**Kick-off: machine-tending arm**

Small machine shops want to run their machining centres into the evening, but can't spare an operator to change parts. They buy through dealers and have no robot staff. We will build them a six-axis collaborative robot arm, complete with hand and stand. Volume is 2,000 a year, and works cost for the complete unit should stay under €9,000.

**Work**
- Payload 10 kg, hand included, at 1,300 mm reach.
- In one visit to the machine it takes out the finished part and loads the blank. Each weighs up to 3 kg and is up to 75 mm across the grip, round or flat.
- Repeatability ±0.2 mm.
- At least 100°/s at base and shoulder, and 150°/s beyond.
- At least ±300° at every joint, except ±150° at the elbow.
- The hand must feel a part seat in the chuck, and measure up to 300 N and 30 N·m.

**Safety**
- It works beside people without a fence, to ISO 10218-1 and ISO/TS 15066.
- If the supply fails, no part may drop, and the stretched arm may sink no more than 80 mm at its fingertips.

**Surroundings**
- Coolant mist and chips: IP54 for arm and hand.
- The control box gives 48 V for the arm and 24 V for tools. Average draw is 350 W.

**Interfaces**
- Tool face to ISO 9409-1-50-4-M6.
- The arm's foot takes four M8 screws on a 170 mm circle, so that it also fits customers' own stands.
- Our stand goes on the cell's table. The table has four holes for M12 screws from below, on a 45 mm square, and two 6 mm dowels 109 mm apart on its diagonal.
- The arm's foot must stand 300 to 400 mm above the table, to clear the machine's door sill.

**Handling and service**
- The arm alone weighs no more than 32 kg, so two people can lift it.
- A dealer's fitter changes any joint on site within an hour, with hand tools.

Processes and suppliers are open.

## Design

**What the reach costs in torque**

The shoulder decides the scale. I lay the arm out level: 612 mm of upper arm, 572.3 of forearm and 115.7 of wrist make 1,300. Ten kilograms there is 98.1 N × 1.3 m = 128 N·m. I estimate 12.7 kg for the upper arm with its joints, 4.3 for the forearm and 4.4 for the wrist. At levers of 0.31, 0.90 and 1.2 m they add 38, 38 and 51 N·m. The shoulder must hold about 255 N·m, and by the same sum the elbow holds 105.

The wrist depends on the hand. I allow 3 kg for the hand, so two 3 kg parts bring it to 9 kg.

**Folding past itself**

If both tubes lay in one plane, an elbow folded to 150° would leave 30° between them. Tubes of 108 and 86 mm would then run into each other for the first 180 mm. So I put them side by side. Every joint is a T-shaped housing with its output on one end and a port on its side. The upper arm lies 89.3 + 86.7 = 176 mm beside the base axis, and the forearm steps back 127.8 mm, more than the tubes' radii of 54 + 43. This needs a seventh housing at the elbow, with no motor in it. The fold then ends at 168°, just before the wrist housing meets the shoulder's.

**One joint, three sizes**

A planetary gear with 3 arc minutes of play would let the hand wander 1,300 × 0.00087 = 1.1 mm. I take strain wave gears, 101:1 at the rigid ring, each with its own crossed roller bearing. Frameless 48 V motors sit behind them. At 70% gear efficiency:

- Base and shoulder: 4 × 101 × 0.7 = 283 N·m from the motor and 281 from the gear, against 255. Peak is 330, so a stretched, loaded arm has only 75 N·m left to accelerate with.
- Elbow: 1.85 N·m gives 131, against 105.
- Wrists: 0.45 N·m gives 32. The two parts hang 286 mm from the first wrist axis (17 N·m), the hand adds 7 and the wrist itself about 4, so 28 in all.

At 2,100 and 3,100 rpm the motors give 125 and 184°/s. I set the limits at 120 and 180.

Torque sensors in six joints would feel contact best, but the cost aim rules them out. The arm estimates force from motor current, and one sensor at the hand does the fine work.

Supply and bus run through a hollow axle in each joint, 21 mm in bore at the shoulder, and simply twist. Slip rings would turn for ever, but nobody asked for that, and they wear. The 350 W is 7.3 A at 48 V, and the first run is AWG16 for 10 A. Each joint's board sits under the cap, on a cooling plate that passes heat to the housing.

**Holding when the supply fails**

A spring-applied disc brake stops anywhere, but it needs a large magnet and steady holding power in a sealed housing. I let a sprung pin drop between the spokes of a steel star on the motor shaft, and a solenoid holds it clear on 2 W. The star is clamped between two dry facings, so a catch at speed slips before it harms the gear. At the shoulder that is 290 N × 2 × 0.3 × 21.9 mm × 101 = 385 N·m. The price is some sink before a spoke arrives: 90°/101 = 0.9° with four spokes, and 1.2° at the elbow, whose star has three.

**Castings, tubes and caps**

Housings milled from solid would waste most of the block. Pressure die casting traps gas, which blisters in a T6 treatment. Gravity die casting in A356 suits 2,000 to 6,000 of a size a year. It asks for outer walls that fill, here 3.2 to 4 mm, for chills at the heavier ports and shelves, and for 1.2 mm of stock on machined faces. The bores for seal, gear, stator and rear bearing lie in one line.

The arms are sawn 6063 tube. At 330 N·m the upper tube is weakest at its bored ends, where 21,400 mm³ sees 15 MPa. Welding would soften and warp it, so turned 6061 ends are bonded in over 25 mm. In bending, 330 N·m shears the glue with at most 330,000 / (π × 51.4² × 25) = 1.6 MPa. Caps are moulded in PC-ABS, on foam gaskets squeezed from 1.5 to 1 mm.

**A joint that comes off with a spanner**

The gear fills a joint's output end, so flange screws can't be reached from inside. They stay loosely in the neighbour, and the flange has keyholes. It goes over the heads, twists 9 or 10° and is tightened from the side, through a gap of 4.5 to 7 mm. A radial screw with a dog point clocks the flange and locks it against turning back. Where the joint turns, a slit PTFE ring and a rubber ring close the gap; at the tubes a rubber band does. To change a joint, the fitter takes off the caps, unplugs supply and bus on both sides, cuts their ties, rolls the rings aside, loosens the flange screws, backs out the radial screws and untwists both ends.

**Two hands in one visit**

A single gripper must put the finished part down before it fetches the blank. I fit two, square to each other on a cast fork, and half a turn of the last wrist swaps them.

In each, a gear motor turns a Tr 10 × 1.5 screw in a bronze nut, whose two racks swing steel sectors. At 3° of lead the screw locks itself, so a part can't drive it back in a power cut. With 520 N at the teeth on a 20 mm radius, a fingertip presses 520 × 20 / 43.2 = 240 N open and 180 N shut. In bare steel, at a friction of 0.2, two tips would hold 72 N against a part's 29 N. Coolant can halve that to 36 N, too little. So a face of grooved rubber, 1.2 mm thick, is bonded to each jaw, and spares a finished part too. I reckon with a friction of 0.6 dry and half of that wet, so 2 × 180 × 0.3 = 108 N, to be tested wet. The fingers stay parallel until a part presses low on them, then wrap round it, and the tips open to 85 mm. The rubber faces are moulded. The metal pieces are milled or turned from bar, which needs no dies.

Between fork and tool face sits the force sensor, a 7075 cup with a hub on three beams. At 30 N·m one beam takes 2 × 30 / (3 × 0.025) = 800 N. Over half its length of 11.5 mm, on 49 mm³, that is at most 94 MPa, before the fillets at its roots ease it. A pull of 300 N adds 12 MPa, and 7075-T6 yields at about 500.

The hand's three cables run outside, tied in a bundle at the wrist and then in conduit strapped to the tubes. Their loops are cut for the joints' full ranges.

**The stand**

A sawn 90 mm slotted profile, 330 high, carries a 20 mm plate. Tipping at 330 N·m pulls about 2.2 kN on the worst M12 screw, 67.5 mm from the post's edge. A welded pedestal would need machining after welding.

**Order of assembly**

Each joint is built and its brake tested on the bench. The arm then goes together upward from the foot, with wires and rings fitted joint by joint. Caps follow, then sensor, fork, grippers and conduit.

**Check against the brief**

- 10 kg at 1,300 mm: not shown yet. The shoulder needs 255 of its 281 N·m, but on estimated masses and gear efficiency, so the links have to be weighed and the joint run warm under that load. With the tool turned outward, the wrists hold 10 kg up to about 165 mm beyond the tool face, and the shoulder then bears 272.
- Two 3 kg parts in one visit, 75 mm grip: the width is met, 85 mm. The hold on wet parts is to be tested, with 108 N reckoned against 29.
- Speeds: the limits are set at 120 and 180°/s, against 100 and 150. But lifting the full load at full stretch at 100°/s takes 255 × 1.75 / 0.7 = 640 W, and the 10 A rail is laid out for 480. Whether the control box and its fuse bear such peaks must be worked out.
- Ranges: the joints meet them, ±300° and ±168° at the elbow. Over the cell's table the shoulder can't use all of its range: its axis is 477 mm up, and the upper arm is 612 long. The outside cables are the weak spot. Toward ±360° I expect loops as tight as 13 mm at the wrist and 20 at the base, which wear early if used every cycle, and the wrist loop can kink. So the controller stops the base, shoulder and wrists at ±300°. Whether the loops last there is still to be proved.
- ±0.2 mm: to be tested.
- 300 N and 30 N·m: strength met in the beams, 106 MPa against about 160 in fatigue; accuracy, and the feel of a part seating, to be tested.
- Work without a fence: to be tested, but missed at full speed: 10 kg at 2.72 m/s carries 37 J, and ISO/TS 15066 allows a chest under 2. So a safety scanner comes with the control box and holds the arm to 0.25 m/s near people. Even if the whole arm and its load, 38.9 kg, went at that speed, they would carry 1.2 J. On a hand the same document allows 140 N, so until they reach the part's width the grippers' motors get 1.5 A instead of 4, and a fingertip presses 240 × 0.28 / 0.75 = 90 N. ISO 10218-1 also asks performance level d of the stops and the speed limit; their circuits are still to be assessed for it.
- Supply failure: the grippers' screws can't be driven back, with 3° of lead against a friction angle of about 6° in greased bronze. But the rubber faces relax while no motor follows them up, so the wet test has to include a power cut. Sink is 24 mm from the shoulder, 20 from the elbow and 14 from the wrists, so 58 mm plus any clutch slip, which is to be tested. With its motor running free, the shoulder's clutch alone would slip 24 × 255 / (385 − 255) = 47 mm before gear losses, and the sink would be 105 mm. So once a joint stands without supply, its board shorts the motor's windings through the lower switches of its bridge, whose gates a capacitor keeps charged. The arm then creeps onto its pins and the clutches hardly slip. They may take 22 mm in all; until the sink is measured, 80 mm counts as missed.
- IP54: to be tested on the arm. Missed on the grippers, whose gear cases have gaps up to 0.3 mm and reach only IP40. Sealant goes into the seams as the cheeks go on, but the cranks' exits need rubber bellows. Whether these have room to swing before the knees is still to be worked out.
- 48 and 24 V: met, the arm runs on the first and the hand on the second. 350 W: to be tested.
- Tool face, foot and table patterns: met, with four M6 on a 50 mm circle, four 8.5 mm holes on 170, and four M12 on a 45 mm square with 6 mm dowels 109 mm apart. Foot height: met, 350 mm.
- Arm mass: 28.9 kg on the mass budget, against 32; the first arm is to be weighed.
- Joint change within an hour: to be tested.
- €9,000: not costed. The single joint design, current sensing, die castings and sawn tube serve it, but the safety scanner weighs on it. The parts list has to be priced before release.

**Next**

1. Work out the grippers' bellows and bring them into the model that follows, which has none yet.
2. Hold its release until they are in and proved, and the wet grip, the sink, the cable loops, the shoulder's load, the supply's peaks, the safety circuits and the cost with them.

design.py (build123d, millimetres) builds the pieces and their assembly, and ends with product, the parts list, where each made piece names the folder of its shop programs. Its other words: bodies: what moves as one, the first standing still; joins: how the copies of a body hold; joints: a tree, each at 0 in the pose drawn; stops: copies that meet at the end of a range; loops: pins that close a linkage; couples: gears, screws, belts and cables; springs: their two ends; order: each copy with the way it comes from, and how far; show: about six seconds of the product at work; stands: false if it is held, hung or bolted down; mounted: what a wall, door or bench holds; yearly: how many are made in a year; spec: the ratings, loads, sizes and flows of such a product; drives: what moves each axis; tools: tool points with their payload; harnesses: wires and cables with their ends, holds and runs, cut to length; tolerances: datums, sizes and fits that matter, by piece. Part 1 of 4:

FILE: design.py
"""Six-axis collaborative arm, 10 kg and 1300 mm, on a post, with two two-finger grippers."""

from functools import cache, partial
from math import acos, atan2, cos, degrees, hypot, pi, radians, sin, sqrt, tan
from types import SimpleNamespace

from build123d import *


# ---------------------------------------------------------------- sizes of the arm

UPPER_ARM = 612
FOREARM = 572.3
POSE = {"base": 167.5, "shoulder": -72, "elbow": 84, "wrist 1": -99.5, "wrist 2": -45, "wrist 3": -2}  # the controller's angles
TURNS = 300  # each way from the controller's zero; further on, the outside cables' loops grow too tight
ELBOW_FOLD = 168  # from 169 on the wrist's housing meets the shoulder's
RATIO = 101  # flexspline held, output from the rigid ring

# A joint's own frame: z = 0 on the output face, +z toward the cap, +x through the side port.
JOINT_SIZES = dict(  # large, medium, small
    name=("Large", "Medium", "Small"),
    d=(151, 117, 90),
    port_z=(89.3, 65.2, 61.5),
    port_x=(86.7, 70.5, 54.2),
    blend=(9, 9, 7),
    rim_z=(142, 104, 91),  # the slanted rim, on the axis
    cap_z=(178, 129.5, 115),
    cap_tilt=(4, 5, 2.5),
    cap_round=(11, 9, 7),
    cap_wall=(2.5, 2.5, 2),
    cap_circle=(130, 98, 74),
    standoffs=({30: 12, 90: 30, 150: 50}, {45: 10, 135: 30}, {60: 12, 180: 30}),  # angle to each side of the port: length
    rim_t=(4, 3, 2.5),  # the output flange's bright edge
    gap=(7, 5.5, 4.5),  # spanner gap, under the black ring
    wall=(4, 3.7, 3.2),
    port_bore=(118, 92, 70),
    port_t=(12, 9, 7),
    bolt=(6, 4, 3),  # flange screws
    bolt_length=(16, 12, 10),
    bolt_circle=(133, 103, 78),
    bolt_spread=((30, 60, 90, 120, 150), (30, 60, 90, 120, 150), (30, 70, 110, 150)),
    keyhole=(12.2, 8.6, 6.8),
    twist=(10, 9, 10),  # from the keyhole's eye to its end
    pilot_h=(6.5, 5, 4),
    dog=((4, 3), (2.5, 2), (2, 1.5)),  # the alignment screw's point, ISO 4028: diameter, length
    web=(7, 7, 6.5),  # of the output flange
    collar=(118, 92, 66),  # the seal's track
    seal_w=(5, 4, 3),
    nose_seal=((35, 42), (25, 32), (22, 28)),  # on the motor shaft's nose: bore, outside
    gear=(32, 25, 17),  # strain wave size: the pitch circle in tenths of an inch
    gear_d=(142, 110, 80),
    gear_l=(42, 34, 26.5),
    gear_circle=(132, 102, 74),
    gear_screw=(5, 4, 3),
    gear_screw_length=(45, 35, 30),
    ring_d=(110, 85, 60),  # rigid ring gear
    ring_w=(14, 10, 6.5),
    ring_circle=(100, 77, 54),
    ring_screws=(12, 12, 8),
    ring_screw_length=(30, 25, 20),
    race=(116, 89.5, 64),  # pitch circle of the crossed rollers
    roller=(6.5, 5, 3.5),
    brim=(3.6, 3.3, 3),
    cam_l=(20, 15, 11),  # hub of the wave generator
    adapter_t=(5, 4, 4),
    shelf_t=(10, 9, 8),  # takes the gear screws
    motor_d=(100, 85, 60),
    stack=(33, 18, 10),
    winding=(6, 6, 4.5),
    stator_bore=(75, 63, 43),
    rotor_bore=(50, 40, 30),
    lead_hole=(10, 8, 8),
    journal=(40, 30, 25),
    groove=(37.5, 28.6, 23.9),  # DIN 471
    clip_t=(1.75, 1.5, 1.2),  # DIN 471
    clutch=(290, 175, 70),  # newtons on two dry facings of friction 0.3: the brake slips at 385, 180 and 60 N m on the joint, before the gear's losses
    preload=(280, 180, 100),  # newtons, more than the wave generator's thrust at peak torque
    shaft_bore=(30, 21, 19),
    axle_d=(26, 18, 16),
    axle_bore=(21, 14, 12.5),
    axle_bearing=((25, 32), (17, 23), (15, 21)),  # 6705, 6703 and 6702
    magnet_d=(56, 34, 29),  # the output's nonius ring, of 64, 32 and 32 pole pairs
    magnet_track=(24.3, 13.5, 11.2),  # radius midway between its two tracks
    disc_d=(67, 45, 40),  # the motor's code disc
    catch_r=(41, 31, 27),
    spokes=(4, 3, 4),  # of the brake star
    anchor_back=(53, 43, 43),  # how far out the brake's anchor reaches; the small one joins the wall
    post_circle=(96, 76, 67),
    board_d=(118, 102, 77),
    notch=((48, 50), (40, 40), (29, 33)),  # the wires' way past the board: from x, width
    tab_x=(57, 46.5, 34.5),  # where the port's wires are tied to the board's tab
    board_tie=((-30.5, 21, 72), (-22, 21, 50), (-18, 16.5, 68)),  # the mount to which the axle's wires are tied: x, y, and its way
    window=((15, 17), (15, 17), (10, 12)),  # in the cooling plate, for a socket's legs
    sockets=(  # on the board: x, y, and the way that each faces
        {"port power": (32, 16, 0), "motor": (34, -12, 0), "axle power": (-33, -12, 90), "port bus": (24, 27, 0), "axle bus": (-46, -12, 90), "brake": (-20, 46, 0)},
        {"port power": (23, 12, 0), "motor": (23, -12, 0), "axle power": (-28, -11, 90), "port bus": (16, 25, 0), "axle bus": (-40, -10, 90), "brake": (-17, 39, 0)},
        {"port power": (17, 10.5, 0), "motor": (18, -10.5, 0), "axle power": (-21, -11, 90), "port bus": (13.5, 21, 0), "axle bus": (-30.5, -11, 90), "brake": (-15, 29.5, 0)},
    ),
)
ELBOW_PORT_Z = 62.6  # the passive elbow housing is a medium one, a little shorter
SLANT = 20  # of every cap's rim
PORT_STEP = 0.5  # the port's radius is this much under the housing's
GASKET_T, GASKET_FREE = 1, 1.5  # squeezed and free
BEAD_OUT, BEAD_H = 1.2, 3
CAP_DRAFT, CAP_LEAN = 3, 2
CAP_CROWN = 6  # the crown's radius, in housing diameters
WELL_D, WELL_DEPTH, WELL_FLOOR = 6.4, 4.5, 2.5
STUD_L = 6  # both threads of a standoff
BAND_T, SLIDE_T = 1.2, 0.8  # the black flat ring, and the slide ring under it
BAND_STRETCH, RING_GRIP = 0.01, 0.3
SLIDE_SLIT = 2
PILOT_WALL, PILOT_ROOM, HUB_H = 3, 1.5, 3  # a pilot's wall and the bore beyond it; the output flange's middle below its face
WEAR_SLEEVE_T, SEAL_PRESS, SEAL_LIP = 0.3, 0.3, 0.8  # the seals' interference on the diameter, outside and at the lip
LIP_H = 1  # centres the slide ring
BOSS_D, POST_D, SPOT_D, POST_ANGLE = 9, 8.5, 9.2, 40
ANCHOR_W, ANCHOR_THROAT, ANCHOR_GAP, ANCHOR_FOOT, ANCHOR_SPOT = 14, 4.5, 1.5, 2, 15  # the brake's anchor: width, pin to leg, over the star, round the leg, spot face
BARREL_WALL = 4
STOCK = 1.2  # on the castings' machined faces
GEAR_SCREWS = 12
BEARING_W, BEARING_RING = 7, 6  # thin section bearings: width, radial height
AXLE_BEARING_W, NOSE_SEAL_W = 4, 4
AXLE_PRELOAD = 15  # newtons on the axle bearing's sliding inner ring
SHOULDER = 1.5
OVERHANG, AIR_GAP, STATOR_RIM = 2, 0.6, 2
SPRING_H, CLUTCH_H, CLUTCH_FREE = 1, 2, 4.5  # wave springs: the bearings' as fitted, the clutch's as fitted and free
FACING_T, CLUTCH_WASHER_T, KEYWAY = 0.5, 1, (4, 1)
SPACER_H, STAR_T = 5, 2
SPOKE_ROOT, SPOKE_TIP, SPOKE_BLEND, SPOKE_PAST = 6.8, 2, 8, 1  # widths, radius at the hub, reach past the pin's centre
CATCH_D, CATCH_STROKE, CATCH_CLEAR = 4, 3, 0.8
KNOB_D, KNOB_H, KNOB_STEM = 6, 1.5, 2  # lifts the brake pin by hand
SOLENOID_D, SOLENOID_H, SOLENOID_NOSE, SOLENOID_THREAD, SOLENOID_PITCH = 13, 16, 7, 8, 0.75
SOLENOID_HEXAGON = (11, 3)  # across flats, height
COOLER_T, PAD_T, BOARD_T = 3, 0.5, 1.6
SEAT_D, SEAT_BORE, SEAT_COLLAR, SEAT_COLLAR_T, SEAT_DEPTH = 5, 3.2, 7, 0.4, 3.5  # a board seat, and its hole in the post
SEAT_LUG, SEAT_SLOT = 11.5, 0.4  # the cooling plate round a seat; its travel in the board's slot
READER_H, MAGNET_GAP, DISC_GAP, MAGNET_T = 0.9, 0.4, 1.75, 2  # the encoders' read heads and their gaps
DISC_TRACK = 2.3  # from the code disc's rim
TAB_W, TAB_HEAD, WIRE_BUSH_RIM = 5, (2, 7), 1.5
AXLE_HEAD = 1.5
CORD, CORD_GROOVE = 1, (0.8, 1.4)  # O-rings: cord; groove depth and width
LEAD_IN, LEAD_IN_ANGLE = 0.5, 20  # a side, where an O-ring enters its bore
LEAD_IN_L = LEAD_IN / tan(radians(LEAD_IN_ANGLE))
SLIP, PILOT_PLAY, BOND = 0.05, 0.15, 0.08  # on the diameter: play of a slip fit and of a joint's pilot, glue line
PRESS, BEARING_FIT, PIN_FIT = 0.04, 0.015, 0.02  # interference of a hub or bush, of a motor bearing (m5), of a pin

UPPER_TUBE_D, UPPER_TUBE_WALL = 108, 3
FORE_TUBE_D, FORE_TUBE_WALL = 86, 2.5
SLEEVE_L, SLEEVE_WALL, TUBE_SKIM = 25, 2.5, 0.5  # bonded inside the tube, whose wall is bored out by so much

FOOT_H, FOOT_FLOOR = 38, 4
FOOT_CIRCLE, FOOT_HOLE, LUG_D, LUG_H = 170, 8.5, 20, 15
FOOT_DOWEL, FOOT_DOWEL_DEPTH, FOOT_DOWEL_CIRCLE, FOOT_DOWEL_ANGLE = 8, 10, 134, 45
FOOT_SLOT, FOOT_SLOT_PLAY = 2, 0.1  # the second dowel's travel along its radial slot, and across it
EDGE_BREAK = 0.5
FOOT_THREAD, POST_THREAD, WRIST_THREAD, TOOL_THREAD, SMALL_THREAD = 14, 32, 8.5, 9.5, 7.5  # depths of tapped holes
SOCKET_Z, SOCKET_THREAD, SOCKET_PITCH, SOCKET_SEAT, SOCKET_SEAT_D = 21, 20, 1.5, 73.5, 28
GLAND_THREAD, GLAND_PITCH, GLAND_SEAT_D = 8, 1, 12

# ISO 9409-1-50-4-M6
TOOL_H, TOOL_BOSS_D, TOOL_BOSS_H = 30.7, 63, 6.5
TOOL_CIRCLE, TOOL_RECESS, TOOL_RECESS_H, TOOL_DOWEL = 50, 31.5, 6.2, 6
TOOL_ROOM, SPIGOT_H, DOWEL_SLIP = 16.5, 3, 6.02
TOOL_SOCKET_Z, TOOL_SOCKET_SEAT, TOOL_POCKET = 10.5, 39.5, (24, 14)
TOOL_BOARD_D, TOOL_BOARD_FLAT, TOOL_BOARD_SCREW = 66, 22, 24
TOOL_BOARD_SOCKETS = {"power": (0, -13, 0), "bus": (8, 13, 0), "tool": (-12, 0, 180)}
TOOL_BOARD_TIE, TOOL_RELIEF = (19, 0), (12, 1.5)  # the tie mount; room under the power socket for its clips: diameter, depth

POST_W, POST_H, POST_PITCH = 90, 330, 45
SLOT_W, SLOT_LIP, SLOT_ROOM, SLOT_DEPTH = 10, 4.5, 20, 13.5  # slot 10 of the 45 series
PLATE_W, PLATE_T = 140, 20
POST_SCREW, POST_SINK = 12, (20, 12.5)  # the 45 series' cores take M12; a counterbore's diameter and depth
POST_DOWEL, POST_DOWEL_DEPTH, POST_DOWEL_X = 6, 10, 38.5  # at both ends of the post
GUSSET, GUSSET_W, GUSSET_T, GUSSET_HOLE = 25, 22, 4, 15

# ---------------------------------------------------------------- sizes of the hand

HAND_D, SENSOR_H = 75, 28
RIM_SCREWS, RIM_SCREW_Z, RIM_SINK, SUNK_HEAD = 8, 5, 7, 6.72  # M3, ISO 10642: they hold the force-torque sensor on its adapter
SENSOR_ADAPTER_D, SENSOR_ADAPTER_H, RIM_THREAD = 68, 9, 7.5
SENSOR_ROOM, SENSOR_HUB, SENSOR_BOSS, SENSOR_BOSS_H = 63, 40, 32, 1.5
BEAMS, BEAM_W, BEAM_H, BEAM_BLEND = 3, 6, 7, 3.2  # from the sensor's hub to its rim
GAUGE_L, GAUGE_H, GAUGE_T, DIAPHRAGM_T = 4.5, 5.5, 0.2, 0.5
SENSOR_CABLE_ANGLE, SENSOR_CABLE_Z = 60, 14.5
SENSOR_SOCKET_R, GAUGE_SOCKET_R, GAUGE_SOCKET_TURN = 8, 18, 150  # on the sensor's board; a gauge's socket lies so far round from its beam
CROSSING, BRACKET_FACE = 17, 52  # the grippers' axes cross this far from the tool face; from there to each seat
NECK_D, NECK_FLARE, BRACKET_SEAT, BRACKET_LIP, BRACKET_BLEND = 38, 5, 44, 1.5, 12
BRACKET_WEB, BRACKET_CIRCLE = 8, 18
SEAT_CIRCLE, SEAT_RECESS, SEAT_SCREW, SEAT_PIN_DEPTH = 25, 16, 4, 5.5  # ISO 9409-1-25-4-M4, between bracket and coupling
COUPLING_CONE = 3.5  # its back falls so far from the seat to the rim
COUPLING_H, BASE_H, BASE_SPIGOT, BASE_ROUND, BASE_ROUND_FROM = 14, 36, 71, 5, 42
BASE_ROOM, BASE_ROOF, MOTOR_SEAT = 56, 4, 4
BASE_SCREW, BASE_PIN, BASE_PIN_DEPTH = (15, 28), (-31.5, 0), 6
CHEEK_GAP, CHEEK_T, CHEEK_ROUND, CHEEK_SCREW, CHEEK_FOOT = 15, 7, 4, (31.5, 40.6), (52, 4, 1)  # the foot's length, radius and edge
LUG_X, CHEEK_KEY, HUB_GAP, SEAM = 27, 4, 0.3, 0.1  # the base's lugs and the keys between them; the gear case's gaps
CHEEK_OUTLINE = ((36.5, BASE_H), (36.5, 41), (44, 55.5), (22, 87))
PALM_W, PALM_TOP, PALM_VEE = 30, 89.5, (16, 1.8)
PALM_PIN, BLIND_DEPTH = (10.5, 81.5), 5
# A finger's pivots, across and along the gripper, when it is open
LINK_PIVOT, CRANK_PIVOT, KNEE, KNEE_STOP = Vector(12.7, 61), Vector(30.6, 54.5), Vector(62, 50.5), Vector(56, 61.5)
FINGER_REACH = Vector(37.5, 43.2)
FINGER_SWING, OVERTRAVEL, KNEE_SWING = 45.9, 1, 15  # degrees: to shut, past open to the stop, and of the knee in a wrapping grip
PIN_D, SMALL_PIN_D, TIP_PIN_D, EYE_D, CRANK_T, OUTER_LINK_T, SIDE_PLAY = 5, 4, 3, 12, 10, 24, 0.2
FORKS = (17.5, 11)  # the outer link's, from knee and outer eye; the finger meets the second one's root when fully wrapped
INNER_LINK_T, INNER_LINK_NOSE, INNER_LINK_WEB, INNER_LINK_HOLES, INNER_LINK_HOLE_D = 39, 24, (34, 44), (18, 27), 2.5
INNER_LINK_WAIST, INNER_LINK_STEP = 36, (9, 13)
FINGER_T, FINGER_BLADE, FINGER_TOP, TIP_STEP = 14, 8, 142, 2
OPENING, TIP_W, TIP_T, TIP_Z, TIP_SCREWS = 85, 22, 6.5, (113, 148, 163), (118, 134)
TIP_VEE, TIP_PIN_DEPTH = (150, 0.7), 3  # a groove for round stock: angle, depth
JAW_PAD_T, JAW_GROOVES = 1.2, (11, 4, 1, 0.7)  # the jaw's rubber face; its cross grooves: count, pitch, width, depth
FINGER_SPRING = SimpleNamespace(wire=0.8, d=7.5, coils=5, pitch=0.85, legs=(15, 10), wound=75)  # wound further than the swing, by which closing unwinds it
SPRING_ROOM, SPRING_HOLE = 5, 1
TEETH, SECTOR_TEETH, SECTOR_HUB, TONGUE_W, DRIVE_PIN_R, BACKLASH = 40, 7, 16, 8, 9, 0.1  # module 1
SCREW_D, SCREW_LEAD, SCREW_TAIL, TAIL_FLAT, END_PLAY, NUT_L = 10, 1.5, 6, 0.5, 0.1, 22  # Tr 10 x 1.5: at 3 degrees of lead it locks itself
SCREW_FLANKS, SCREW_ROOT_GAP, SCREW_ROOT_W = 30, 0.15, 0.52  # ISO 2904, on the screw and in the nut alike: the flanks have 0.1 of play
THRUST_BEARING, THRUST_WASHER, BUSH_D, SHORT_BUSH = (6, 12, 4.5), (6, 11, 1), 7, 4
HAND_MOTOR_D, HAND_MOTOR_H, HAND_MOTOR_CIRCLE, HAND_MOTOR_HUB, HAND_SHAFT = 45, 24, 38, 12, 6
HAND_BOARD_D, HAND_BOARD_CIRCLE, HAND_BOARD_ANGLE, HAND_CABLE_Z = 54, 45, 110, 6
HAND_BOARD_SOCKETS = {"cable": (0, -10, 90), "motor": (12, 0, 0)}
LAMP_D, LAMP_Z = 5, 8
SENSOR_SINK, COUPLING_SINK = 5, 9.5  # depths of counterbores
MOTOR_SINK, BASE_SINK, CHEEK_SINK, TIP_SINK = (6.2, 2), (7.5, 6), (7.5, 4), (6, 3)  # counterbores: diameter, depth

CONDUIT_D, SADDLE_D, SADDLE_L, SADDLE_RISE, STRAP_W, STRAP_T = 23, 34, 30, 21, 9, 0.7
UPPER_STRAPS, FORE_STRAPS = (92, 352), (60, 375)  # along each tube
SADDLE_SOLE = 2.5  # under the band
WORM_D, WORM_L, WORM_NECK, WORM_HEAD, WORM_SLOT = 8.8, 18, (5, 3), (7, 5), (1.2, 1.5)  # a band's worm housing; its screw's neck, hexagon and slot
LOWER_CONDUIT_D, HAND_CABLES_D = 19.1, 10.4  # the conduit under the shoulder; the cables of both grippers and the sensor, bundled
FITTING_D, FITTING_SPIGOT, FITTING_ROOT, FITTING_GRIP = 26, 4, 8, 8  # the fittings at both ends of the arm's conduit
END_SLEEVE = SimpleNamespace(neck=17, grips=HAND_CABLES_D, radius=30, bend=40, roll=-55)  # it turns the cables away from the wrist's cap
REDUCER = SimpleNamespace(neck=25, grips=LOWER_CONDUIT_D, radius=40, bend=60, roll=0)  # it turns the lower conduit away from the shoulder
POST_CLIP_Z, POST_CLIP_L, POST_CLIP_RISE, POST_CLIP_LUG = 80, 20, 21, 16  # the conduit's holders behind the post
PLATE_CLIP_X, PLATE_CLIP_TILT, PLATE_CLIP_THREAD = 36, 27, 12  # the upper one is on the top plate's edge
WRIST_LOOP, ELBOW_LOOP, BASE_LOOP = 1060, 960, 1700  # free lengths of the outside cables, for the joints' whole ranges
HAND_MOUNT_W, HAND_MOUNT_H, HAND_MOUNT_SOLE = 8, 7, 2
FRONT_MOUNT, REAR_MOUNT = (-110, 45), (135, 70)  # each one's angle round the coupling, and its turn on its screw
MOUNT_L, MOUNT_W, MOUNT_H, MOUNT_DEPTH = 12, 6, 4, 75  # a tie mount, and how deep it sits in a tube

# ISO metric coarse: pitch, clearance hole, ISO 4762 head, key
METRIC = {3: (0.5, 3.4, 5.5, 2.5), 4: (0.7, 4.5, 7, 3), 5: (0.8, 5.5, 8.5, 4), 6: (1, 6.6, 10, 5), 8: (1.25, 9, 13, 6), 12: (1.75, 13.5, 18, 10)}
PITCH, CLEARANCE, HEAD, KEY = ({m: row[k] for m, row in METRIC.items()} for k in range(4))
HEXAGON = {3: (5.5, 2, 0.5), 4: (7, 2.8, 0.8), 6: (10, 4, 1)}  # across flats, head, captive washer


def polar(r, angle):
    return r * cos(radians(angle)), r * sin(radians(angle))


def circle_of(d, count, start=0):
    return [polar(d / 2, start + k * 360 / count) for k in range(count)]


def crown_z(s, x, y):
    return s.cap_z + x * tan(radians(s.cap_tilt)) - (x**2 + y**2) / (2 * CAP_CROWN * s.d)


def joint_size(column, shorter=0):
    """One column of JOINT_SIZES, and the stack that follows from it."""
    s = SimpleNamespace(**{key: row[column] for key, row in JOINT_SIZES.items()}, passive=bool(shorter))
    s.port_z, s.rim_z, s.cap_z = s.port_z - shorter, s.rim_z - shorter, s.cap_z - shorter
    s.mouth = 0 if s.passive else s.rim_t + s.gap
    s.band_d = s.d - 2 * BAND_T
    s.slide_d = s.band_d - 2 * SLIDE_T
    s.pitch_d = s.gear * 2.54
    s.race_z = s.web + s.ring_w + 1
    s.gear_top = s.web + s.gear_l
    s.seat = s.gear_top + s.adapter_t
    s.shelf = s.seat + s.shelf_t
    s.bearing_d = s.journal + 2 * BEARING_RING
    s.front_z = s.gear_top + SHOULDER
    s.rotor_z = s.front_z + BEARING_W + SHOULDER
    s.stack_z = s.rotor_z + OVERHANG
    s.stack_top = s.stack_z + s.stack
    s.lead_x, s.lead_y, s.lead_z = s.bearing_d / 2 + 3, s.sockets["motor"][1], s.stack_top + s.winding + 2
    s.rear_z = s.stack_top + OVERHANG + 2 * SHOULDER
    s.spacer_z = s.rear_z + BEARING_W
    s.back = s.spacer_z + SPRING_H + 2.5
    s.star_z = s.spacer_z + SPACER_H
    s.clutch_d = s.journal + 7
    s.washer_z = s.star_z + STAR_T + FACING_T
    s.clip_z = s.washer_z + CLUTCH_WASHER_T + CLUTCH_H
    s.disc_z = s.clip_z + 3
    s.shaft_top = s.disc_z + 3
    s.catch_z = s.star_z + STAR_T + CATCH_CLEAR + SOLENOID_NOSE
    s.post_z = s.shaft_top + 0.6
    s.board_z = s.post_z + COOLER_T + SEAT_COLLAR_T
    s.axle_top = s.board_z - READER_H - MAGNET_GAP
    s.nose_seal_z = s.web - 1 - NOSE_SEAL_W
    s.seal_z, s.seal_d = s.mouth + 0.5, s.gear_d + 2 * LEAD_IN
    s.wire_hole = s.axle_bore + 1
    s.tab = Vector(s.tab_x, s.sockets["port power"][1])
    s.bolt_angles = [side * a for side in (1, -1) for a in s.bolt_spread]
    s.bolts = [polar(s.bolt_circle / 2, a) for a in s.bolt_angles]
    s.gear_bolts = circle_of(s.gear_circle, GEAR_SCREWS, 15)
    s.ring_bolts = circle_of(s.ring_circle, s.ring_screws, 180 / s.ring_screws)
    s.posts = [polar(s.post_circle / 2, a) for a in (POST_ANGLE, 180 - POST_ANGLE, 180 + POST_ANGLE, -POST_ANGLE)]
    s.catch = (0, s.catch_r)
    s.wells = []
    for angle, length in {side * a % 360: n for a, n in s.standoffs.items() for side in (1, -1)}.items():
        x, y = polar(s.cap_circle / 2, angle)
        floor = round(crown_z(s, x, y) - WELL_DEPTH, 1)
        s.wells.append(SimpleNamespace(angle=angle, x=x, y=y, floor=floor, length=length, boss=floor - WELL_FLOOR - length))
    return s


LARGE, MEDIUM, SMALL = map(joint_size, range(3))
ELBOW = joint_size(1, MEDIUM.port_z - ELBOW_PORT_Z)

# A tube's end: the port that it fits, its tube, and how high its flare rises over the black band
SHOULDER_END = SimpleNamespace(port=LARGE, d=UPPER_TUBE_D, wall=UPPER_TUBE_WALL, flare=16)
UPPER_ELBOW_END = SimpleNamespace(port=MEDIUM, d=UPPER_TUBE_D, wall=UPPER_TUBE_WALL, flare=4)
FORE_ELBOW_END = SimpleNamespace(port=MEDIUM, d=FORE_TUBE_D, wall=FORE_TUBE_WALL, flare=13)
WRIST_END = SimpleNamespace(port=SMALL, d=FORE_TUBE_D, wall=FORE_TUBE_WALL, flare=3)
for end in (SHOULDER_END, UPPER_ELBOW_END, FORE_ELBOW_END, WRIST_END):
    end.butt = end.port.mouth + end.flare
UPPER_SPAN = UPPER_ARM - LARGE.port_x - MEDIUM.port_x
FORE_SPAN = FOREARM - ELBOW.port_x - SMALL.port_x
UPPER_TUBE_L = UPPER_SPAN - SHOULDER_END.butt - UPPER_ELBOW_END.butt
FORE_TUBE_L = FORE_SPAN - FORE_ELBOW_END.butt - WRIST_END.butt

FOOT_BOLTS = circle_of(FOOT_CIRCLE, 4, 45)
FOOT_DOWELS = circle_of(FOOT_DOWEL_CIRCLE, 2, FOOT_DOWEL_ANGLE)
POST_CORES = circle_of(POST_PITCH * sqrt(2), 4, 45)
POST_DOWELS = [(side * POST_DOWEL_X, -side * POST_DOWEL_X) for side in (1, -1)]
GUSSET_SCREWS = [tuple(Vector(POST_W / 2 + GUSSET_HOLE, side * POST_PITCH / 2).rotate(Axis.Z, 90 * k))[:2] for k in range(4) for side in (-1, 1)]
TOOL_BOLTS = circle_of(TOOL_CIRCLE, 4, 45)
TOOL_PIN = (-TOOL_CIRCLE / 2, 0)
TOOL_BOARD_SCREWS = [(0, TOOL_BOARD_SCREW), (0, -TOOL_BOARD_SCREW)]
BRACKET_SCREWS, BRACKET_PINS = circle_of(BRACKET_CIRCLE, 2), circle_of(BRACKET_CIRCLE, 2, 90)
SEAT_SCREWS = circle_of(SEAT_CIRCLE, 4, 45)
SENSOR_TOP, BEAM_R, BEAM_ANGLES = SENSOR_H - SENSOR_BOSS_H, (SENSOR_HUB + SENSOR_ROOM) / 4 - 0.75, [k * 360 / BEAMS for k in range(BEAMS)]
BEAM_Z = SENSOR_TOP - BEAM_H
SENSOR_BOARD_SCREWS = [polar(HAND_BOARD_CIRCLE / 2, angle) for angle in (100, 340)]
SENSOR_BOARD_SOCKETS = [(*polar(-SENSOR_SOCKET_R, SENSOR_CABLE_ANGLE), SENSOR_CABLE_ANGLE),
                        *[(*polar(GAUGE_SOCKET_R, angle + GAUGE_SOCKET_TURN), angle + GAUGE_SOCKET_TURN - 90) for angle in BEAM_ANGLES]]
BASE_SCREWS = [(a * BASE_SCREW[0], b * BASE_SCREW[1]) for a, b in ((1, 1), (-1, 1), (-1, -1), (1, -1))]
HAND_MOTOR_SCREWS = circle_of(HAND_MOTOR_CIRCLE, 4, 45)
HAND_BOARD_SCREWS = circle_of(HAND_BOARD_CIRCLE, 2, HAND_BOARD_ANGLE)
COUPLING_PIN = (0, SEAT_CIRCLE / 2)
INNER_EYE, OUTER_EYE = LINK_PIVOT + FINGER_REACH, CRANK_PIVOT + FINGER_REACH
OUTER_LINK_L, TIP_PIN = (OUTER_EYE - KNEE).length, sum(TIP_SCREWS) / 2
GEAR_W, RACK_X, LUG_TOP = CHEEK_GAP - SIDE_PLAY, CRANK_PIVOT.X - TEETH / 2, CRANK_PIVOT.Y - SECTOR_HUB / 2 - HUB_GAP
SECTOR_ANGLE = 180 - (SECTOR_TEETH - 2) * 180 / TEETH  # open, its last gap holds the rack's lowest tooth
DRIVE_PIN = CRANK_PIVOT + polar(DRIVE_PIN_R, SECTOR_ANGLE)
RACK_TRAVEL = radians(TEETH / 2)  # mm for a degree of the cranks
SCREW_RATIO = 360 * RACK_TRAVEL / SCREW_LEAD
NUT_Z = CRANK_PIVOT.Y + pi * (SECTOR_TEETH - 1) / 2
PALM_Z = NUT_Z + NUT_L / 2 + OVERTRAVEL * RACK_TRAVEL
THRUST_Z = round(PALM_Z + 1)

# ---------------------------------------------------------------- features that many pieces share

UP = (Align.CENTER, Align.CENTER, Align.MIN)
DOWN = (Align.CENTER, Align.CENTER, Align.MAX)
CUT = Mode.SUBTRACT
FLIP = Rot(180, 0, 0)


def half_section(*corners):
    """Half the section of a round piece. A corner is (diameter, z), (diameter, z, chamfer) or (diameter, z, radius, fillet)."""
    with BuildSketch(Plane.XZ) as section:
        Polygon(*[(d / 2, z) for d, z, *_ in corners], align=None)
        for d, z, size, *how in (corner for corner in corners if len(corner) > 2):
            (how[0] if how else chamfer)(section.vertices().sort_by_distance((d / 2, z, 0))[0], size)
    return section.sketch


def turned(section):
    with BuildPart() as piece:
        revolve(section, Axis.Z)
    return piece.part


def ring(outer, inner, height, z=0):
    with BuildPart() as piece:
        with BuildSketch(Plane.XY.offset(z)):
            Circle(outer / 2)
            Circle(inner / 2, mode=CUT)
        extrude(amount=height)
    return piece.part


def sheet(outline, thickness):
    with BuildPart() as piece:
        extrude(outline, thickness)
    return piece.part


def drill_depth(m, depth):
    return depth + 2 * PITCH[m]


@cache
def tapped(m, depth):
    """A tapped hole that goes down from the origin, and the drilled length below the thread."""
    with BuildPart() as hole:
        Cylinder(m / 2, depth, align=DOWN)
        Cylinder((m - PITCH[m]) / 2, drill_depth(m, depth), align=DOWN)
    return hole.part


def at_height(points, z):
    return [(x, y, z) for x, y in points]


def port_frame(s):
    """Where the neighbour's output face lies on the side port."""
    return Pos(s.port_x, 0, s.port_z) * Rot(0, 90, 0)


def alignment(s):
    """Seen from a flange: where the alignment screw's shoulder meets the pilot, z outward."""
    return Pos(-(s.port_bore - PILOT_PLAY) / 2, 0, s.dog[0] / 2 - s.pilot_h) * Rot(0, -90, 0)


def alignment_hole(s):
    """Tapped through the wall round a pilot."""
    with BuildPart() as hole:
        with Locations(alignment(s) * Pos(0, 0, -1)):
            Cylinder(s.bolt / 2, s.bolt_length + 4, align=UP)
    return hole.part


def alignment_slot(s, wall):
    """In a pilot. The screw's point lies in it, clocks the flange, and locks the keyholes against turning back."""
    with BuildPart() as slot:
        with BuildSketch(Plane.XY.offset(-s.pilot_h)):
            with Locations((-s.port_bore / 2, 0)):
                SlotCenterToCenter(2 * wall, s.dog[0])
        extrude(amount=s.dog[0] + 0.3)
    return slot.part


def rim_plane(s):
    return Plane(Pos(0, 0, s.rim_z) * Rot(0, -SLANT, 0))


def keyholes(s):
    """The screw heads pass the eyes; a twist brings the ends of the tracks under them."""
    with BuildSketch() as holes:
        for angle in s.bolt_angles:
            track = Edge.make_three_point_arc(*[polar(s.bolt_circle / 2, angle + s.twist * k / 2) for k in range(3)])
            SlotArc(track, CLEARANCE[s.bolt])
            with Locations(track @ 1):
                Circle(s.keyhole / 2)
    return holes.sketch


# ---------------------------------------------------------------- housings and caps


def housing_skin(s, stock=0):
    """The outside of a housing: two barrels that blend, cut aslant for the cap."""
    with BuildPart() as skin:
        with Locations(Pos(0, 0, s.port_z) * Rot(0, 0, 180)):
            Cylinder(s.d / 2, 2 * s.d)
        with Locations(Pos(0, 0, s.port_z) * Rot(0, 90, 0)):
            Cylinder(s.d / 2 - PORT_STEP, s.d, align=UP)
        fillet(skin.edges().filter_by(GeomType.BSPLINE), s.blend)
        split(bisect_by=rim_plane(s).offset(stock), keep=Keep.BOTTOM)
        split(bisect_by=Plane.XY.offset(s.mouth - stock))
        split(bisect_by=Plane.YZ.offset(s.port_x + stock), keep=Keep.BOTTOM)
    return skin.part


def motor_barrel(s):
    """Shelf and barrel round gear and motor."""
    barrel = s.motor_d + 2 * BARREL_WALL
    return turned(half_section((0, 0), (s.d, 0), (s.d, s.shelf), (barrel, s.shelf, 2, fillet), (barrel, s.back, 1.5, fillet), (0, s.back)))


def housing_room(s):
    """The hollow of a housing as it is cast."""
    floor = s.port_t if s.passive else s.shelf
    with BuildPart() as room:
        with Locations(Pos(0, 0, s.port_z) * Rot(0, 90, 0)):
            Cylinder(s.d / 2 - PORT_STEP - s.wall, s.port_x - s.port_t, align=UP)
        fillet(room.edges().sort_by(Axis.X)[-1], 2)
        if not s.passive:
            split(bisect_by=Plane.XY.offset(s.port_z - s.bolt_circle / 3))
        with Locations(Pos(0, 0, s.port_z) * Rot(0, 90, 0)):
            Cylinder(s.port_bore / 2 - STOCK, s.port_x + 2 * STOCK, align=UP)
        with Locations((0, 0, floor)):
            Cylinder(s.d / 2 - s.wall, 2 * s.d, align=UP)
        split(bisect_by=rim_plane(s).offset(2 * STOCK), keep=Keep.BOTTOM)
        for well in s.wells:
            with BuildSketch(Plane.XY.offset(well.boss + STOCK)):
                with Locations(Rot(0, 0, well.angle) * Pos((s.cap_circle + BOSS_D) / 2, 0)):
                    SlotCenterToCenter(BOSS_D, BOSS_D)
            extrude(amount=-12, mode=CUT)
        if s.passive:
            Cylinder(s.port_bore / 2 - STOCK, 2 * s.port_t + 2)
        else:
            add(motor_barrel(s), mode=CUT)
            gear, stator, bearing = (d - 2 * STOCK for d in (s.gear_d, s.motor_d, s.bearing_d))
            hub, roof, spring = s.bearing_d + 7, s.back - BARREL_WALL, s.spacer_z + SPRING_H - STOCK
            revolve(half_section((0, s.mouth - 2 * STOCK), (gear, s.mouth - 2 * STOCK), (gear, s.seat - STOCK, 1, fillet), (stator, s.seat - STOCK),
                                 (stator, roof, 2, fillet), (hub, roof, 2, fillet), (hub, s.rear_z), (bearing, s.rear_z), (bearing, spring),
                                 (bearing - 4, spring), (bearing - 4, s.back + 1), (0, s.back + 1)), Axis.Z)
    return room.part


def brake_anchor(s):
    """It reaches over the star's spokes and holds the solenoid's nose, so that a blow goes into the casting and not to the board."""
    nose, leg, foot = s.catch_r - ANCHOR_W / 2, s.catch_r + ANCHOR_THROAT, s.back - BARREL_WALL + 0.5
    ceiling, top = s.star_z + STAR_T + ANCHOR_GAP, s.catch_z + STOCK
    with BuildPart() as anchor:
        with BuildSketch(Plane.YZ) as hook:
            Polygon((nose, ceiling), (leg, ceiling), (leg, foot), (s.anchor_back, foot), (s.anchor_back, top), (nose, top), align=None)
            fillet(hook.vertices().sort_by_distance((leg, ceiling, 0))[0], ANCHOR_GAP)
        extrude(amount=ANCHOR_W / 2, both=True)
        fillet(anchor.edges().filter_by(Axis.Z).group_by(Axis.Y)[0], ANCHOR_W / 2 - 0.5)
        with Locations((0, s.anchor_back, s.back)):
            Box(ANCHOR_W + 2 * ANCHOR_FOOT, s.anchor_back - leg + ANCHOR_FOOT, s.back - foot, align=(Align.CENTER, Align.MAX, Align.MAX))
        roots = [(0, leg, s.back), *[(side * ANCHOR_W / 2, (leg + s.anchor_back) / 2, s.back) for side in (1, -1)]]
        fillet([anchor.edges().sort_by_distance(root)[0] for root in roots], ANCHOR_GAP)
    return anchor.part


def casting(s, stock=0):
    with BuildPart() as body:
        add(housing_skin(s, stock))
        add(housing_room(s), mode=CUT)
        if not s.passive:
            with Locations(*at_height(s.posts, s.post_z + STOCK)):  # for the cooling plate
                Cylinder(POST_D / 2, s.post_z + STOCK - s.back + BARREL_WALL - 0.5, align=DOWN)
            add(brake_anchor(s))
    return body.part


def housing_bores(s):
    """The seats of seal, gear, stator and rear bearing, all in line. The cone behind the lip seal stops it, and leads the adapter plate's O-ring in."""
    if s.passive:
        return half_section((0, 0), (s.port_bore + 1, 0), (s.port_bore, 0.5), (s.port_bore, s.port_t + 1), (0, s.port_t + 1))
    stator, spring = s.motor_d + BOND, s.spacer_z + SPRING_H
    return half_section((0, s.mouth), (s.seal_d + 0.6, s.mouth), (s.seal_d, s.mouth + 0.8), (s.seal_d, s.seal_z + s.seal_w), (s.gear_d, s.seal_z + s.seal_w + LEAD_IN_L),
                        (s.gear_d, s.seat), (stator, s.seat, 0.5), (stator, s.stack_top),
                        (s.bearing_d + 1, s.stack_top), (s.bearing_d + 1, s.rear_z), (s.bearing_d, s.rear_z + 0.5), (s.bearing_d, spring),
                        (s.bearing_d - 4, spring), (s.bearing_d - 4, s.back + 1), (0, s.back + 1))


def housing(s):
    with BuildPart() as body:
        add(casting(s))
        revolve(housing_bores(s), Axis.Z, mode=CUT)
        with Locations(port_frame(s)):  # pilot bore and screw ring of the port
            Cylinder(s.port_bore / 2, s.pilot_h + PILOT_ROOM, align=DOWN, mode=CUT)
            add(alignment_hole(s), mode=CUT)
            Cone(s.port_bore / 2, s.port_bore / 2 + 0.5, 0.5, align=DOWN, mode=CUT)
            with Locations(*s.bolts):
                add(tapped(s.bolt, s.port_t + 2 * PITCH[s.bolt]), mode=CUT)
        with Locations(*[(well.x, well.y, well.boss) for well in s.wells]):
            Cylinder(SPOT_D / 2, 2 * STOCK, align=UP, mode=CUT)
            add(tapped(3, SMALL_THREAD), mode=CUT)
        if s.passive:
            with Locations(FLIP):
                add(alignment_hole(s), mode=CUT)
                with Locations(*s.bolts):
                    add(tapped(s.bolt, s.port_t + 2 * PITCH[s.bolt]), mode=CUT)
        else:
            add(ring(2 * s.d, s.slide_d - 0.2, LIP_H, s.mouth), mode=CUT)
            with Locations(Pos(0, 0, s.seat) * FLIP), Locations(*s.gear_bolts):
                add(tapped(s.gear_screw, s.shelf_t + 2 * PITCH[s.gear_screw]), mode=CUT)
            with Locations(*at_height(s.posts, s.post_z)):
                Cylinder(SPOT_D / 2, 2 * STOCK, align=UP, mode=CUT)
                Cylinder(SEAT_D / 2, SEAT_DEPTH, align=DOWN, mode=CUT)
                with Locations((0, 0, -SEAT_DEPTH)):
                    add(tapped(3, SMALL_THREAD), mode=CUT)
            with Locations((*s.catch, s.catch_z)):
                Cylinder(ANCHOR_SPOT / 2, 2 * STOCK, align=UP, mode=CUT)
                Cylinder(SOLENOID_THREAD / 2, s.catch_z - s.star_z, align=DOWN, mode=CUT)
            with Locations(Pos(s.lead_x, s.lead_y, s.lead_z) * Rot(0, 90, 0)):  # for the motor's leads
                Cylinder(s.lead_hole / 2, s.motor_d / 2, align=UP, mode=CUT)
    return body.part


def above_crown(s, inset):
    """What lies over the cap's shallow dome, which rises toward the port."""
    sag = s.d / (2 * CAP_CROWN)
    with BuildPart() as waste:
        with BuildSketch(Plane.XZ):
            with BuildLine():
                dome = Bezier((0, 0), (s.d / 2, 0), (s.d, -sag))
                Polyline(dome @ 1, (s.d, s.d), (0, s.d), dome @ 0)
            make_face()
        revolve(axis=Axis.Z)
    return Pos(0, 0, s.cap_z - inset) * Rot(0, -s.cap_tilt, 0) * waste.part


def cap_body(s, inset=0):
    """A drafted drum that leans toward the port, under a shallow crown."""
    rise = s.d / 2 * tan(radians(SLANT))
    deep, shallow = (rise * tan(radians(CAP_DRAFT + side * CAP_LEAN)) for side in (1, -1))
    radius, taper = s.d / 2 - (deep - shallow) / 2 - inset, s.d / 2 * tan(radians(CAP_DRAFT))
    waste = above_crown(s, inset)
    with BuildPart() as drum:
        with Locations(Pos((deep + shallow) / 2, 0, s.rim_z) * Rot(0, CAP_LEAN, 0)):
            Cone(radius + taper, radius - taper, s.d)
        add(waste, mode=CUT)
        fillet(drum.faces().sort_by(Axis.Z)[-1].outer_wire().edges(), s.cap_round - inset)
        split(bisect_by=rim_plane(s).offset(GASKET_T - inset))
    return drum.part


def cap_outside(s):
    with BuildPart() as outside:
        with Locations((0, 0, s.rim_z)):  # the bead
            Cylinder(s.d / 2 + BEAD_OUT, s.d)
        split(bisect_by=rim_plane(s).offset(GASKET_T + BEAD_H), keep=Keep.BOTTOM)
        fillet(outside.faces().sort_by(Axis.Z)[-1].edges(), 1)
        split(bisect_by=rim_plane(s).offset(GASKET_T))
        add(cap_body(s))
        with Locations(*[(well.x, well.y, well.floor) for well in s.wells]):
            Cone(WELL_D / 2, WELL_D / 2 + 0.3, 2 * WELL_DEPTH, align=UP, mode=CUT)
    return outside.part


def cap_inside(s):
    """The cap's hollow, round the screw wells."""
    with BuildPart() as inside:
        add(cap_body(s, s.cap_wall))
        for well in s.wells:
            with BuildSketch(Plane.XY.offset(well.floor - WELL_FLOOR)):
                with Locations(Rot(0, 0, well.angle) * Pos((s.cap_circle + BOSS_D) / 2, 0)):
                    SlotCenterToCenter(BOSS_D, BOSS_D)
            extrude(amount=2 * WELL_DEPTH, taper=-2, mode=CUT)
        with Locations(*[(well.x, well.y, well.floor + 1) for well in s.wells]):
            Cylinder(CLEARANCE[3] / 2, WELL_FLOOR + 2, align=DOWN)
    return inside.part


def cap(s):
    with BuildPart() as lid:
        add(cap_outside(s))
        add(cap_inside(s), mode=CUT)
    return lid.part


def gasket_outline(s):
    with BuildSketch() as outline:
        for radius, mode in ((s.d / 2, Mode.ADD), (s.d / 2 - s.wall, CUT)):
            Ellipse(radius / cos(radians(SLANT)), radius, mode=mode)
    return outline.sketch


# ---------------------------------------------------------------- made pieces inside a joint


def output_flange_section(s):
    pilot, head, track, seal = s.port_bore - PILOT_PLAY, s.axle_d + 6, s.collar - 2 * WEAR_SLEEVE_T, s.nose_seal[1]
    collar_top, head_top = s.seal_z + s.seal_w + 1, AXLE_HEAD - HUB_H
    return half_section((head, -HUB_H), (pilot - 2 * PILOT_WALL, -HUB_H), (pilot - 2 * PILOT_WALL, -s.pilot_h), (pilot, -s.pilot_h, 0.5), (pilot, 0),
                        (s.d, 0, 0.3), (s.d, s.rim_t), (s.collar, s.rim_t), (s.collar, s.mouth), (track, s.mouth), (track, collar_top, 0.8),
                        (s.ring_d + 2 * LEAD_IN, collar_top), (s.ring_d, collar_top - LEAD_IN_L), (s.ring_d, s.web),
                        (s.pitch_d, s.web), (s.pitch_d - 3, s.web - 1), (seal, s.web - 1, 0.5), (seal, s.nose_seal_z), (s.axle_d + 1, s.nose_seal_z), (s.axle_d + 1, head_top, 0.4), (head, head_top))


def output_flange(s):
    with BuildPart() as flange:
        revolve(output_flange_section(s), Axis.Z)
        extrude(keyholes(s), s.rim_t, dir=(0, 0, 1), mode=CUT)
        with Locations(*s.ring_bolts):
            Cylinder(CLEARANCE[s.gear_screw] / 2, s.web, align=UP, mode=CUT)
            Cylinder(HEAD[s.gear_screw] / 2 + 0.5, HUB_H, align=DOWN, mode=CUT)
        add(alignment_slot(s, PILOT_WALL), mode=CUT)
    return flange.part


def axle_section(s):
    """The hollow axle takes the wires through the motor, and the output's angle back to the board. Its glue sets while its neck stands in the bearing.
    Warm, it outgrows the steel shaft by 0.05, and its neck slides in the bearing's inner ring."""
    seat, neck, neck_z, head_top = s.axle_d + 1 - SLIP, s.axle_bearing[0] - PIN_FIT, s.shaft_top - AXLE_BEARING_W - 1, AXLE_HEAD - HUB_H
    return half_section((s.axle_bore, -HUB_H, 2, fillet), (s.axle_d + 5, -HUB_H), (s.axle_d + 5, head_top), (seat, head_top), (seat, s.nose_seal_z), (s.axle_d, s.nose_seal_z + 1),
                        (s.axle_d, neck_z), (neck, neck_z), (neck, s.axle_top, 0.3), (s.axle_bore, s.axle_top, 0.5))


def shaft_section(s):
    nose, journal, collar, rotor, tail = s.journal - 2 + PRESS, s.journal + BEARING_FIT, s.journal + 3, s.rotor_bore - SLIP, s.journal - 1 - SLIP
    front, back, cam_top, seat = s.nose_seal_z + 1, s.stack_top + OVERHANG, s.web + 1 + s.cam_l, s.axle_bearing[1] - BEARING_FIT
    groove_top = s.clip_z + s.clip_t
    return half_section((s.shaft_bore, front, 0.3), (s.nose_seal[0], front, 0.7), (s.nose_seal[0], s.web), (nose, s.web + SHOULDER), (nose, cam_top), (journal, cam_top, 0.3),
                        (journal, s.rotor_z - SHOULDER), (collar, s.rotor_z - SHOULDER), (collar, s.rotor_z), (rotor, s.rotor_z, 0.5), (rotor, back),
                        (s.rotor_bore + 3, back), (s.rotor_bore + 3, back + SHOULDER), (collar, back + SHOULDER), (collar, s.rear_z), (journal, s.rear_z),
                        (journal, s.clip_z - 0.1), (s.groove, s.clip_z - 0.1), (s.groove, groove_top), (journal, groove_top),
                        (journal, s.disc_z, 0.3), (tail, s.disc_z), (tail, s.shaft_top, 0.3), (seat, s.shaft_top, 0.3),
                        (seat, s.shaft_top - AXLE_BEARING_W), (s.shaft_bore, s.shaft_top - AXLE_BEARING_W))


def motor_shaft(s):
    with BuildPart() as shaft:
        revolve(shaft_section(s), Axis.Z)
        with BuildSketch(Plane.YZ.offset(KEYWAY[1] - s.journal / 2)):  # for the clutch washer's tab
            SlotCenterPoint((0, s.shaft_top), (0, s.washer_z - FACING_T), KEYWAY[0])
        extrude(amount=-2 * KEYWAY[1], mode=CUT)
    return shaft.part


def adapter_section(s):
    """The adapter plate shuts the grease in and carries the motor shaft's front bearing."""
    outer, hub, top = s.gear_d - SLIP, s.bearing_d + 6, SHOULDER + BEARING_W - 0.5
    deep, wide = CORD_GROOVE
    low, high = (s.adapter_t - wide) / 2, (s.adapter_t + wide) / 2
    return half_section((s.journal + 6, 0), (outer, 0, 0.3), (outer, low), (outer - 2 * deep, low), (outer - 2 * deep, high), (outer, high),
                        (outer, s.adapter_t, 0.5), (hub, s.adapter_t), (hub, top), (s.bearing_d, top, 0.5), (s.bearing_d, SHOULDER), (s.journal + 6, SHOULDER))


def adapter_plate(s):
    with BuildPart() as plate:
        revolve(adapter_section(s), Axis.Z)
        with Locations(*s.gear_bolts):  # on the gear's own circle, close to the rim; the plate is only squeezed here
            Hole(CLEARANCE[s.gear_screw] / 2)
    return plate.part


def brake_spacer_section(s):
    """Bonded to the shaft; the star's lower facing slips on it. Like the clutch washer it is stainless, and goes in dry."""
    bore, top = s.journal + 2 * SLIP, SPACER_H - FACING_T
    return half_section((bore, 0, 0.3), (s.journal + 3.5, 0), (s.journal + 3.5, 1), (s.clutch_d, 1), (s.clutch_d, top, 0.3), (bore, top))


def clutch_washer_outline(s):
    """Its tab makes it turn with the shaft, so that only the facings slip."""
    with BuildSketch() as washer:
        Circle(s.clutch_d / 2)
        Circle(s.journal / 2 + 0.2, mode=CUT)
        with Locations((-s.journal / 2, 0)):
            Rectangle(2 * KEYWAY[1] - 0.4, KEYWAY[0] - 0.3)
    return washer.sketch

def star_outline(s):
    """A light ring of hardened and tempered strip, 48 HRC, whose tapered spokes spring.
    Caught at top speed, it brings the pin 0.2 J at most: a blow of 1000 N, and 1200 MPa in a strip that yields at 1400."""
    root, tip = s.clutch_d / 2 - 1, s.catch_r + SPOKE_PAST
    with BuildSketch() as star:
        Circle(s.clutch_d / 2)
        with PolarLocations(0, s.spokes):
            Polygon((root, -SPOKE_ROOT / 2), (tip, -SPOKE_TIP / 2), (tip, SPOKE_TIP / 2), (root, SPOKE_ROOT / 2), align=None)
        fillet([v for v in star.vertices() if hypot(v.X, v.Y) < s.catch_r], SPOKE_BLEND)
        Circle(s.journal / 2 + 0.1, mode=CUT)
    return star.sketch


def deck_outline(s, hole):
    """What board, pad and cooling plate share: a disc, notched for wires and cap bosses, with a hole at each of the four seats."""
    with BuildSketch() as deck:
        Circle(s.board_d / 2)
        with Locations((s.notch[0], 0)):
            RectangleRounded(s.d, s.notch[1], 3, align=(Align.MIN, Align.CENTER), mode=CUT)
        if s.cap_circle - BOSS_D < s.board_d + 2:
            with Locations(*[(well.x, well.y) for well in s.wells]):
                Circle(BOSS_D / 2 + 1, mode=CUT)
        with Locations(*s.posts):
            Circle(hole / 2, mode=CUT)
    return deck.sketch


def board_seat_section():
    """A hollow dowel, pressed through the cooling plate into its post. The screw clamps the board on the collar, which leaves the pad squeezed by a fifth.
    The spigot centres the board, and with it the read heads; the screw's threadlocker fills its 0.02 of play."""
    shank, spigot, low, top = SEAT_D + PIN_FIT, SEAT_D - PIN_FIT, 0.7 - COOLER_T - SEAT_DEPTH, SEAT_COLLAR_T + BOARD_T - 0.3
    return half_section((SEAT_BORE, low), (shank, low, 0.3), (shank, 0), (SEAT_COLLAR, 0), (SEAT_COLLAR, SEAT_COLLAR_T), (spigot, SEAT_COLLAR_T), (spigot, top, 0.3), (SEAT_BORE, top))


def make_board_seat():
    return turned(board_seat_section())


def board_outline(s):
    with BuildSketch() as board:
        add(deck_outline(s, SEAT_D))
        with Locations(*[Pos(x, y) * Rot(0, 0, degrees(atan2(y, x))) for x, y, *_ in s.posts[1:]]):  # three radial slots keep it centred, warm or cold
            SlotCenterToCenter(SEAT_SLOT, SEAT_D, mode=CUT)
        with Locations(s.posts[0]):
            Circle((SEAT_D + SEAT_SLOT) / 2, mode=CUT)
        Circle(s.wire_hole / 2, mode=CUT)
        with Locations(s.tab + (TAB_HEAD[0] + 0.5, 0)):
            Rectangle(3 * TAB_W, TAB_W, align=(Align.MAX, Align.CENTER))
            Rectangle(*TAB_HEAD)
        with Locations(s.catch):
            Circle(SOLENOID_D / 2 + 0.5, mode=CUT)
        if s is SMALL:  # for the pegs of its three power sockets
            with Locations(*[Vector(x, y) + polar(0.35, facing) for x, y, facing in map(s.sockets.get, ("port power", "motor", "axle power"))]):
                Circle(1.5, mode=CUT)
    return board.sketch


def horseshoe(s, hole):
    """What cooling plate and pad share: clear of the encoders, the solenoid and the sockets' legs."""
    with BuildSketch() as plate:
        add(deck_outline(s, hole))
        Circle(s.disc_d / 2 + 1, mode=CUT)
        SlotCenterPoint((0, s.catch_r / 2), s.catch, SOLENOID_D + 1, mode=CUT)
        Rectangle(s.d, s.notch[1], align=(Align.MIN, Align.CENTER), mode=CUT)
        x, y, _ = s.sockets["axle power"]
        with Locations((x - s.window[0] / 2, y)):
            RectangleRounded(-x, s.window[1], 2, align=(Align.MIN, Align.CENTER), mode=CUT)
        with Locations(*s.posts):
            Circle(SEAT_LUG / 2)
            Circle(hole / 2, mode=CUT)
    return plate.sketch


def cooler_outline(s):
    return horseshoe(s, SEAT_D + 0.3)


def cooling_plate(s):
    return sheet(cooler_outline(s), COOLER_T)


def pad_outline(s):
    return horseshoe(s, SEAT_COLLAR + 0.5)


def slide_ring_section(s):
    return half_section((s.slide_d, s.rim_t), (s.band_d, s.rim_t), (s.band_d, s.mouth + LIP_H - 0.1), (s.slide_d, s.mouth + LIP_H - 0.1))


def slide_ring(s):
    """Slit, so that it comes off the flange screws with the joint in place."""
    with BuildPart() as band:
        revolve(slide_ring_section(s), Axis.Z)
        Box(s.d, SLIDE_SLIT, s.d, align=(Align.MIN, Align.CENTER, Align.CENTER), mode=CUT)
    return band.part


def flat_ring(s):
    """Its bore is drawn unstretched, as is the tube band's; both lie between shoulders."""
    return ring(s.d + 0.2, s.band_d - RING_GRIP, s.gap + LIP_H - 0.2, s.rim_t)


# ---------------------------------------------------------------- tubes, foot and tool flange


def tube_end_section(end):
    """Keyhole flange, spanner groove, flare, and the sleeve that is bonded into the tube."""
    s = end.port
    pilot, sleeve = s.port_bore - PILOT_PLAY, end.d - 2 * (end.wall - TUBE_SKIM + BOND)
    neck, bore, top = s.port_bore - 1, sleeve - 2 * SLEEVE_WALL, end.butt + SLEEVE_L
    if s.d - end.d > 20:
        flare = [(s.d - 1, s.mouth + 2, 1, fillet), (end.d, s.mouth + end.flare / 3, 0.7 * end.flare, fillet), (end.d, end.butt)]
        inside = [(bore, s.mouth + 3, 2), (neck - 7, s.mouth - 3)]
    else:
        flare = [(s.d - 1, s.mouth + 1), (end.d, end.butt)]
        inside = [(bore, end.butt + 4), (neck - 7, s.mouth + 3)]
    return half_section((neck - 7, -s.pilot_h, 0.5), (pilot, -s.pilot_h, 0.5), (pilot, 0), (s.band_d, 0, 0.3), (s.band_d, s.rim_t), (neck, s.rim_t), (neck, s.mouth),
                        (s.d - 1, s.mouth), *flare, (sleeve, end.butt), (sleeve, top, 1), (bore, top, 0.5), *inside)


def tube_end(end):
    with BuildPart() as piece:
        revolve(tube_end_section(end), Axis.Z)
        extrude(keyholes(end.port), end.port.rim_t, dir=(0, 0, 1), mode=CUT)
        add(alignment_slot(end.port, 2 * PILOT_WALL), mode=CUT)
    return piece.part


def tube_section(d, wall, length):
    bore, seat, depth = d - 2 * wall, d - 2 * (wall - TUBE_SKIM), SLEEVE_L + 1
    return half_section((seat, 0, 0.5), (d, 0), (d, length), (seat, length, 0.5), (seat, length - depth), (bore, length - depth - 1), (bore, depth + 1), (seat, depth))


def tube_band(s):
    return ring(s.d + 0.2, s.band_d * (1 - BAND_STRETCH), s.mouth - 0.1)


def foot_outline():
    with BuildSketch() as outline:
        Circle(LARGE.d / 2)
        with PolarLocations(0, 2, 45, 180):
            SlotCenterToCenter(FOOT_CIRCLE, LUG_D)
        fillet([v for v in outline.vertices() if hypot(v.X, v.Y) < LARGE.d / 2 + 1 and abs(v.Y) > 1], 12)
    return outline.sketch


def foot_slot():
    """One dowel centres the foot; the other only clocks it, in a slot that points at the first."""
    with BuildSketch() as slot:
        with Locations(FOOT_DOWELS[1]):
            SlotCenterToCenter(FOOT_SLOT, FOOT_DOWEL + FOOT_SLOT_PLAY, rotation=FOOT_DOWEL_ANGLE)
    return slot.sketch


def make_foot():
    with BuildPart() as foot:
        extrude(foot_outline(), LUG_H)
        Cylinder(LARGE.d / 2, FOOT_H, align=UP)
        with Locations((0, 0, FOOT_H)):
            Cylinder(LARGE.port_bore / 2, FOOT_H - FOOT_FLOOR, align=DOWN, mode=CUT)
            Cone(LARGE.port_bore / 2, LARGE.port_bore / 2 + 0.5, 0.5, align=DOWN, mode=CUT)
            add(alignment_hole(LARGE), mode=CUT)
            with Locations(*LARGE.bolts):
                add(tapped(LARGE.bolt, FOOT_THREAD), mode=CUT)
        with Locations(*FOOT_BOLTS):
            Hole(FOOT_HOLE / 2)
        with Locations(FOOT_DOWELS[0]):
            Cylinder((FOOT_DOWEL + PIN_FIT) / 2, FOOT_DOWEL_DEPTH, align=UP, mode=CUT)
        extrude(foot_slot(), FOOT_DOWEL_DEPTH, mode=CUT)
        with Locations(Pos(SOCKET_SEAT, 0, SOCKET_Z) * Rot(0, 90, 0)):
            Cylinder(SOCKET_SEAT_D / 2, 5, align=UP, mode=CUT)
            Cylinder(SOCKET_THREAD / 2, 20, align=DOWN, mode=CUT)
    return foot.part


def tool_flange_section():
    face = TOOL_H - TOOL_BOSS_H
    return half_section((0, TOOL_ROOM), (SMALL.port_bore, TOOL_ROOM), (SMALL.port_bore, 0, 0.5), (SMALL.d, 0, 0.3), (SMALL.d, face, 4), (TOOL_BOSS_D - SLIP, face),
                        (TOOL_BOSS_D - SLIP, TOOL_H, 0.5), (TOOL_RECESS, TOOL_H, 0.5), (TOOL_RECESS, TOOL_H - TOOL_RECESS_H), (0, TOOL_H - TOOL_RECESS_H))


TOOL_SOCKET = Pos(-TOOL_SOCKET_SEAT, 0, TOOL_SOCKET_Z) * Rot(0, -90, 0)
TOOL_MATE = FLIP * Rot(0, 0, 180)  # the last output flange, seen from the tool flange: its slot lies opposite the socket


def tool_pocket_outline():
    with BuildSketch(Plane(TOOL_SOCKET)) as pocket:
        RectangleRounded(TOOL_POCKET[1], TOOL_POCKET[0], 3.5)
    return pocket.sketch


def make_tool_flange():
    with BuildPart() as flange:
        revolve(tool_flange_section(), Axis.Z)
        with Locations(TOOL_MATE):
            add(alignment_hole(SMALL), mode=CUT)
            with Locations(*SMALL.bolts):
                add(tapped(SMALL.bolt, WRIST_THREAD), mode=CUT)
        with Locations(*at_height(TOOL_BOLTS, TOOL_H)):
            add(tapped(6, TOOL_THREAD), mode=CUT)
        with Locations((*TOOL_PIN, TOOL_H)):
            Hole(TOOL_DOWEL / 2, TOOL_RECESS_H)
        with Locations(Pos(0, 0, TOOL_ROOM) * FLIP), Locations(*TOOL_BOARD_SCREWS):
            add(tapped(3, SMALL_THREAD), mode=CUT)
        with Locations(Pos(0, 0, TOOL_ROOM) * FLIP * Pos(*TOOL_BOARD_SOCKETS["power"][:2])):
            Cylinder(TOOL_RELIEF[0] / 2, TOOL_RELIEF[1], align=DOWN, mode=CUT)
        extrude(tool_pocket_outline(), 10, mode=CUT)
        with Locations(TOOL_SOCKET):
            Cylinder(GLAND_THREAD / 2, 8, align=DOWN, mode=CUT)
    return flange.part
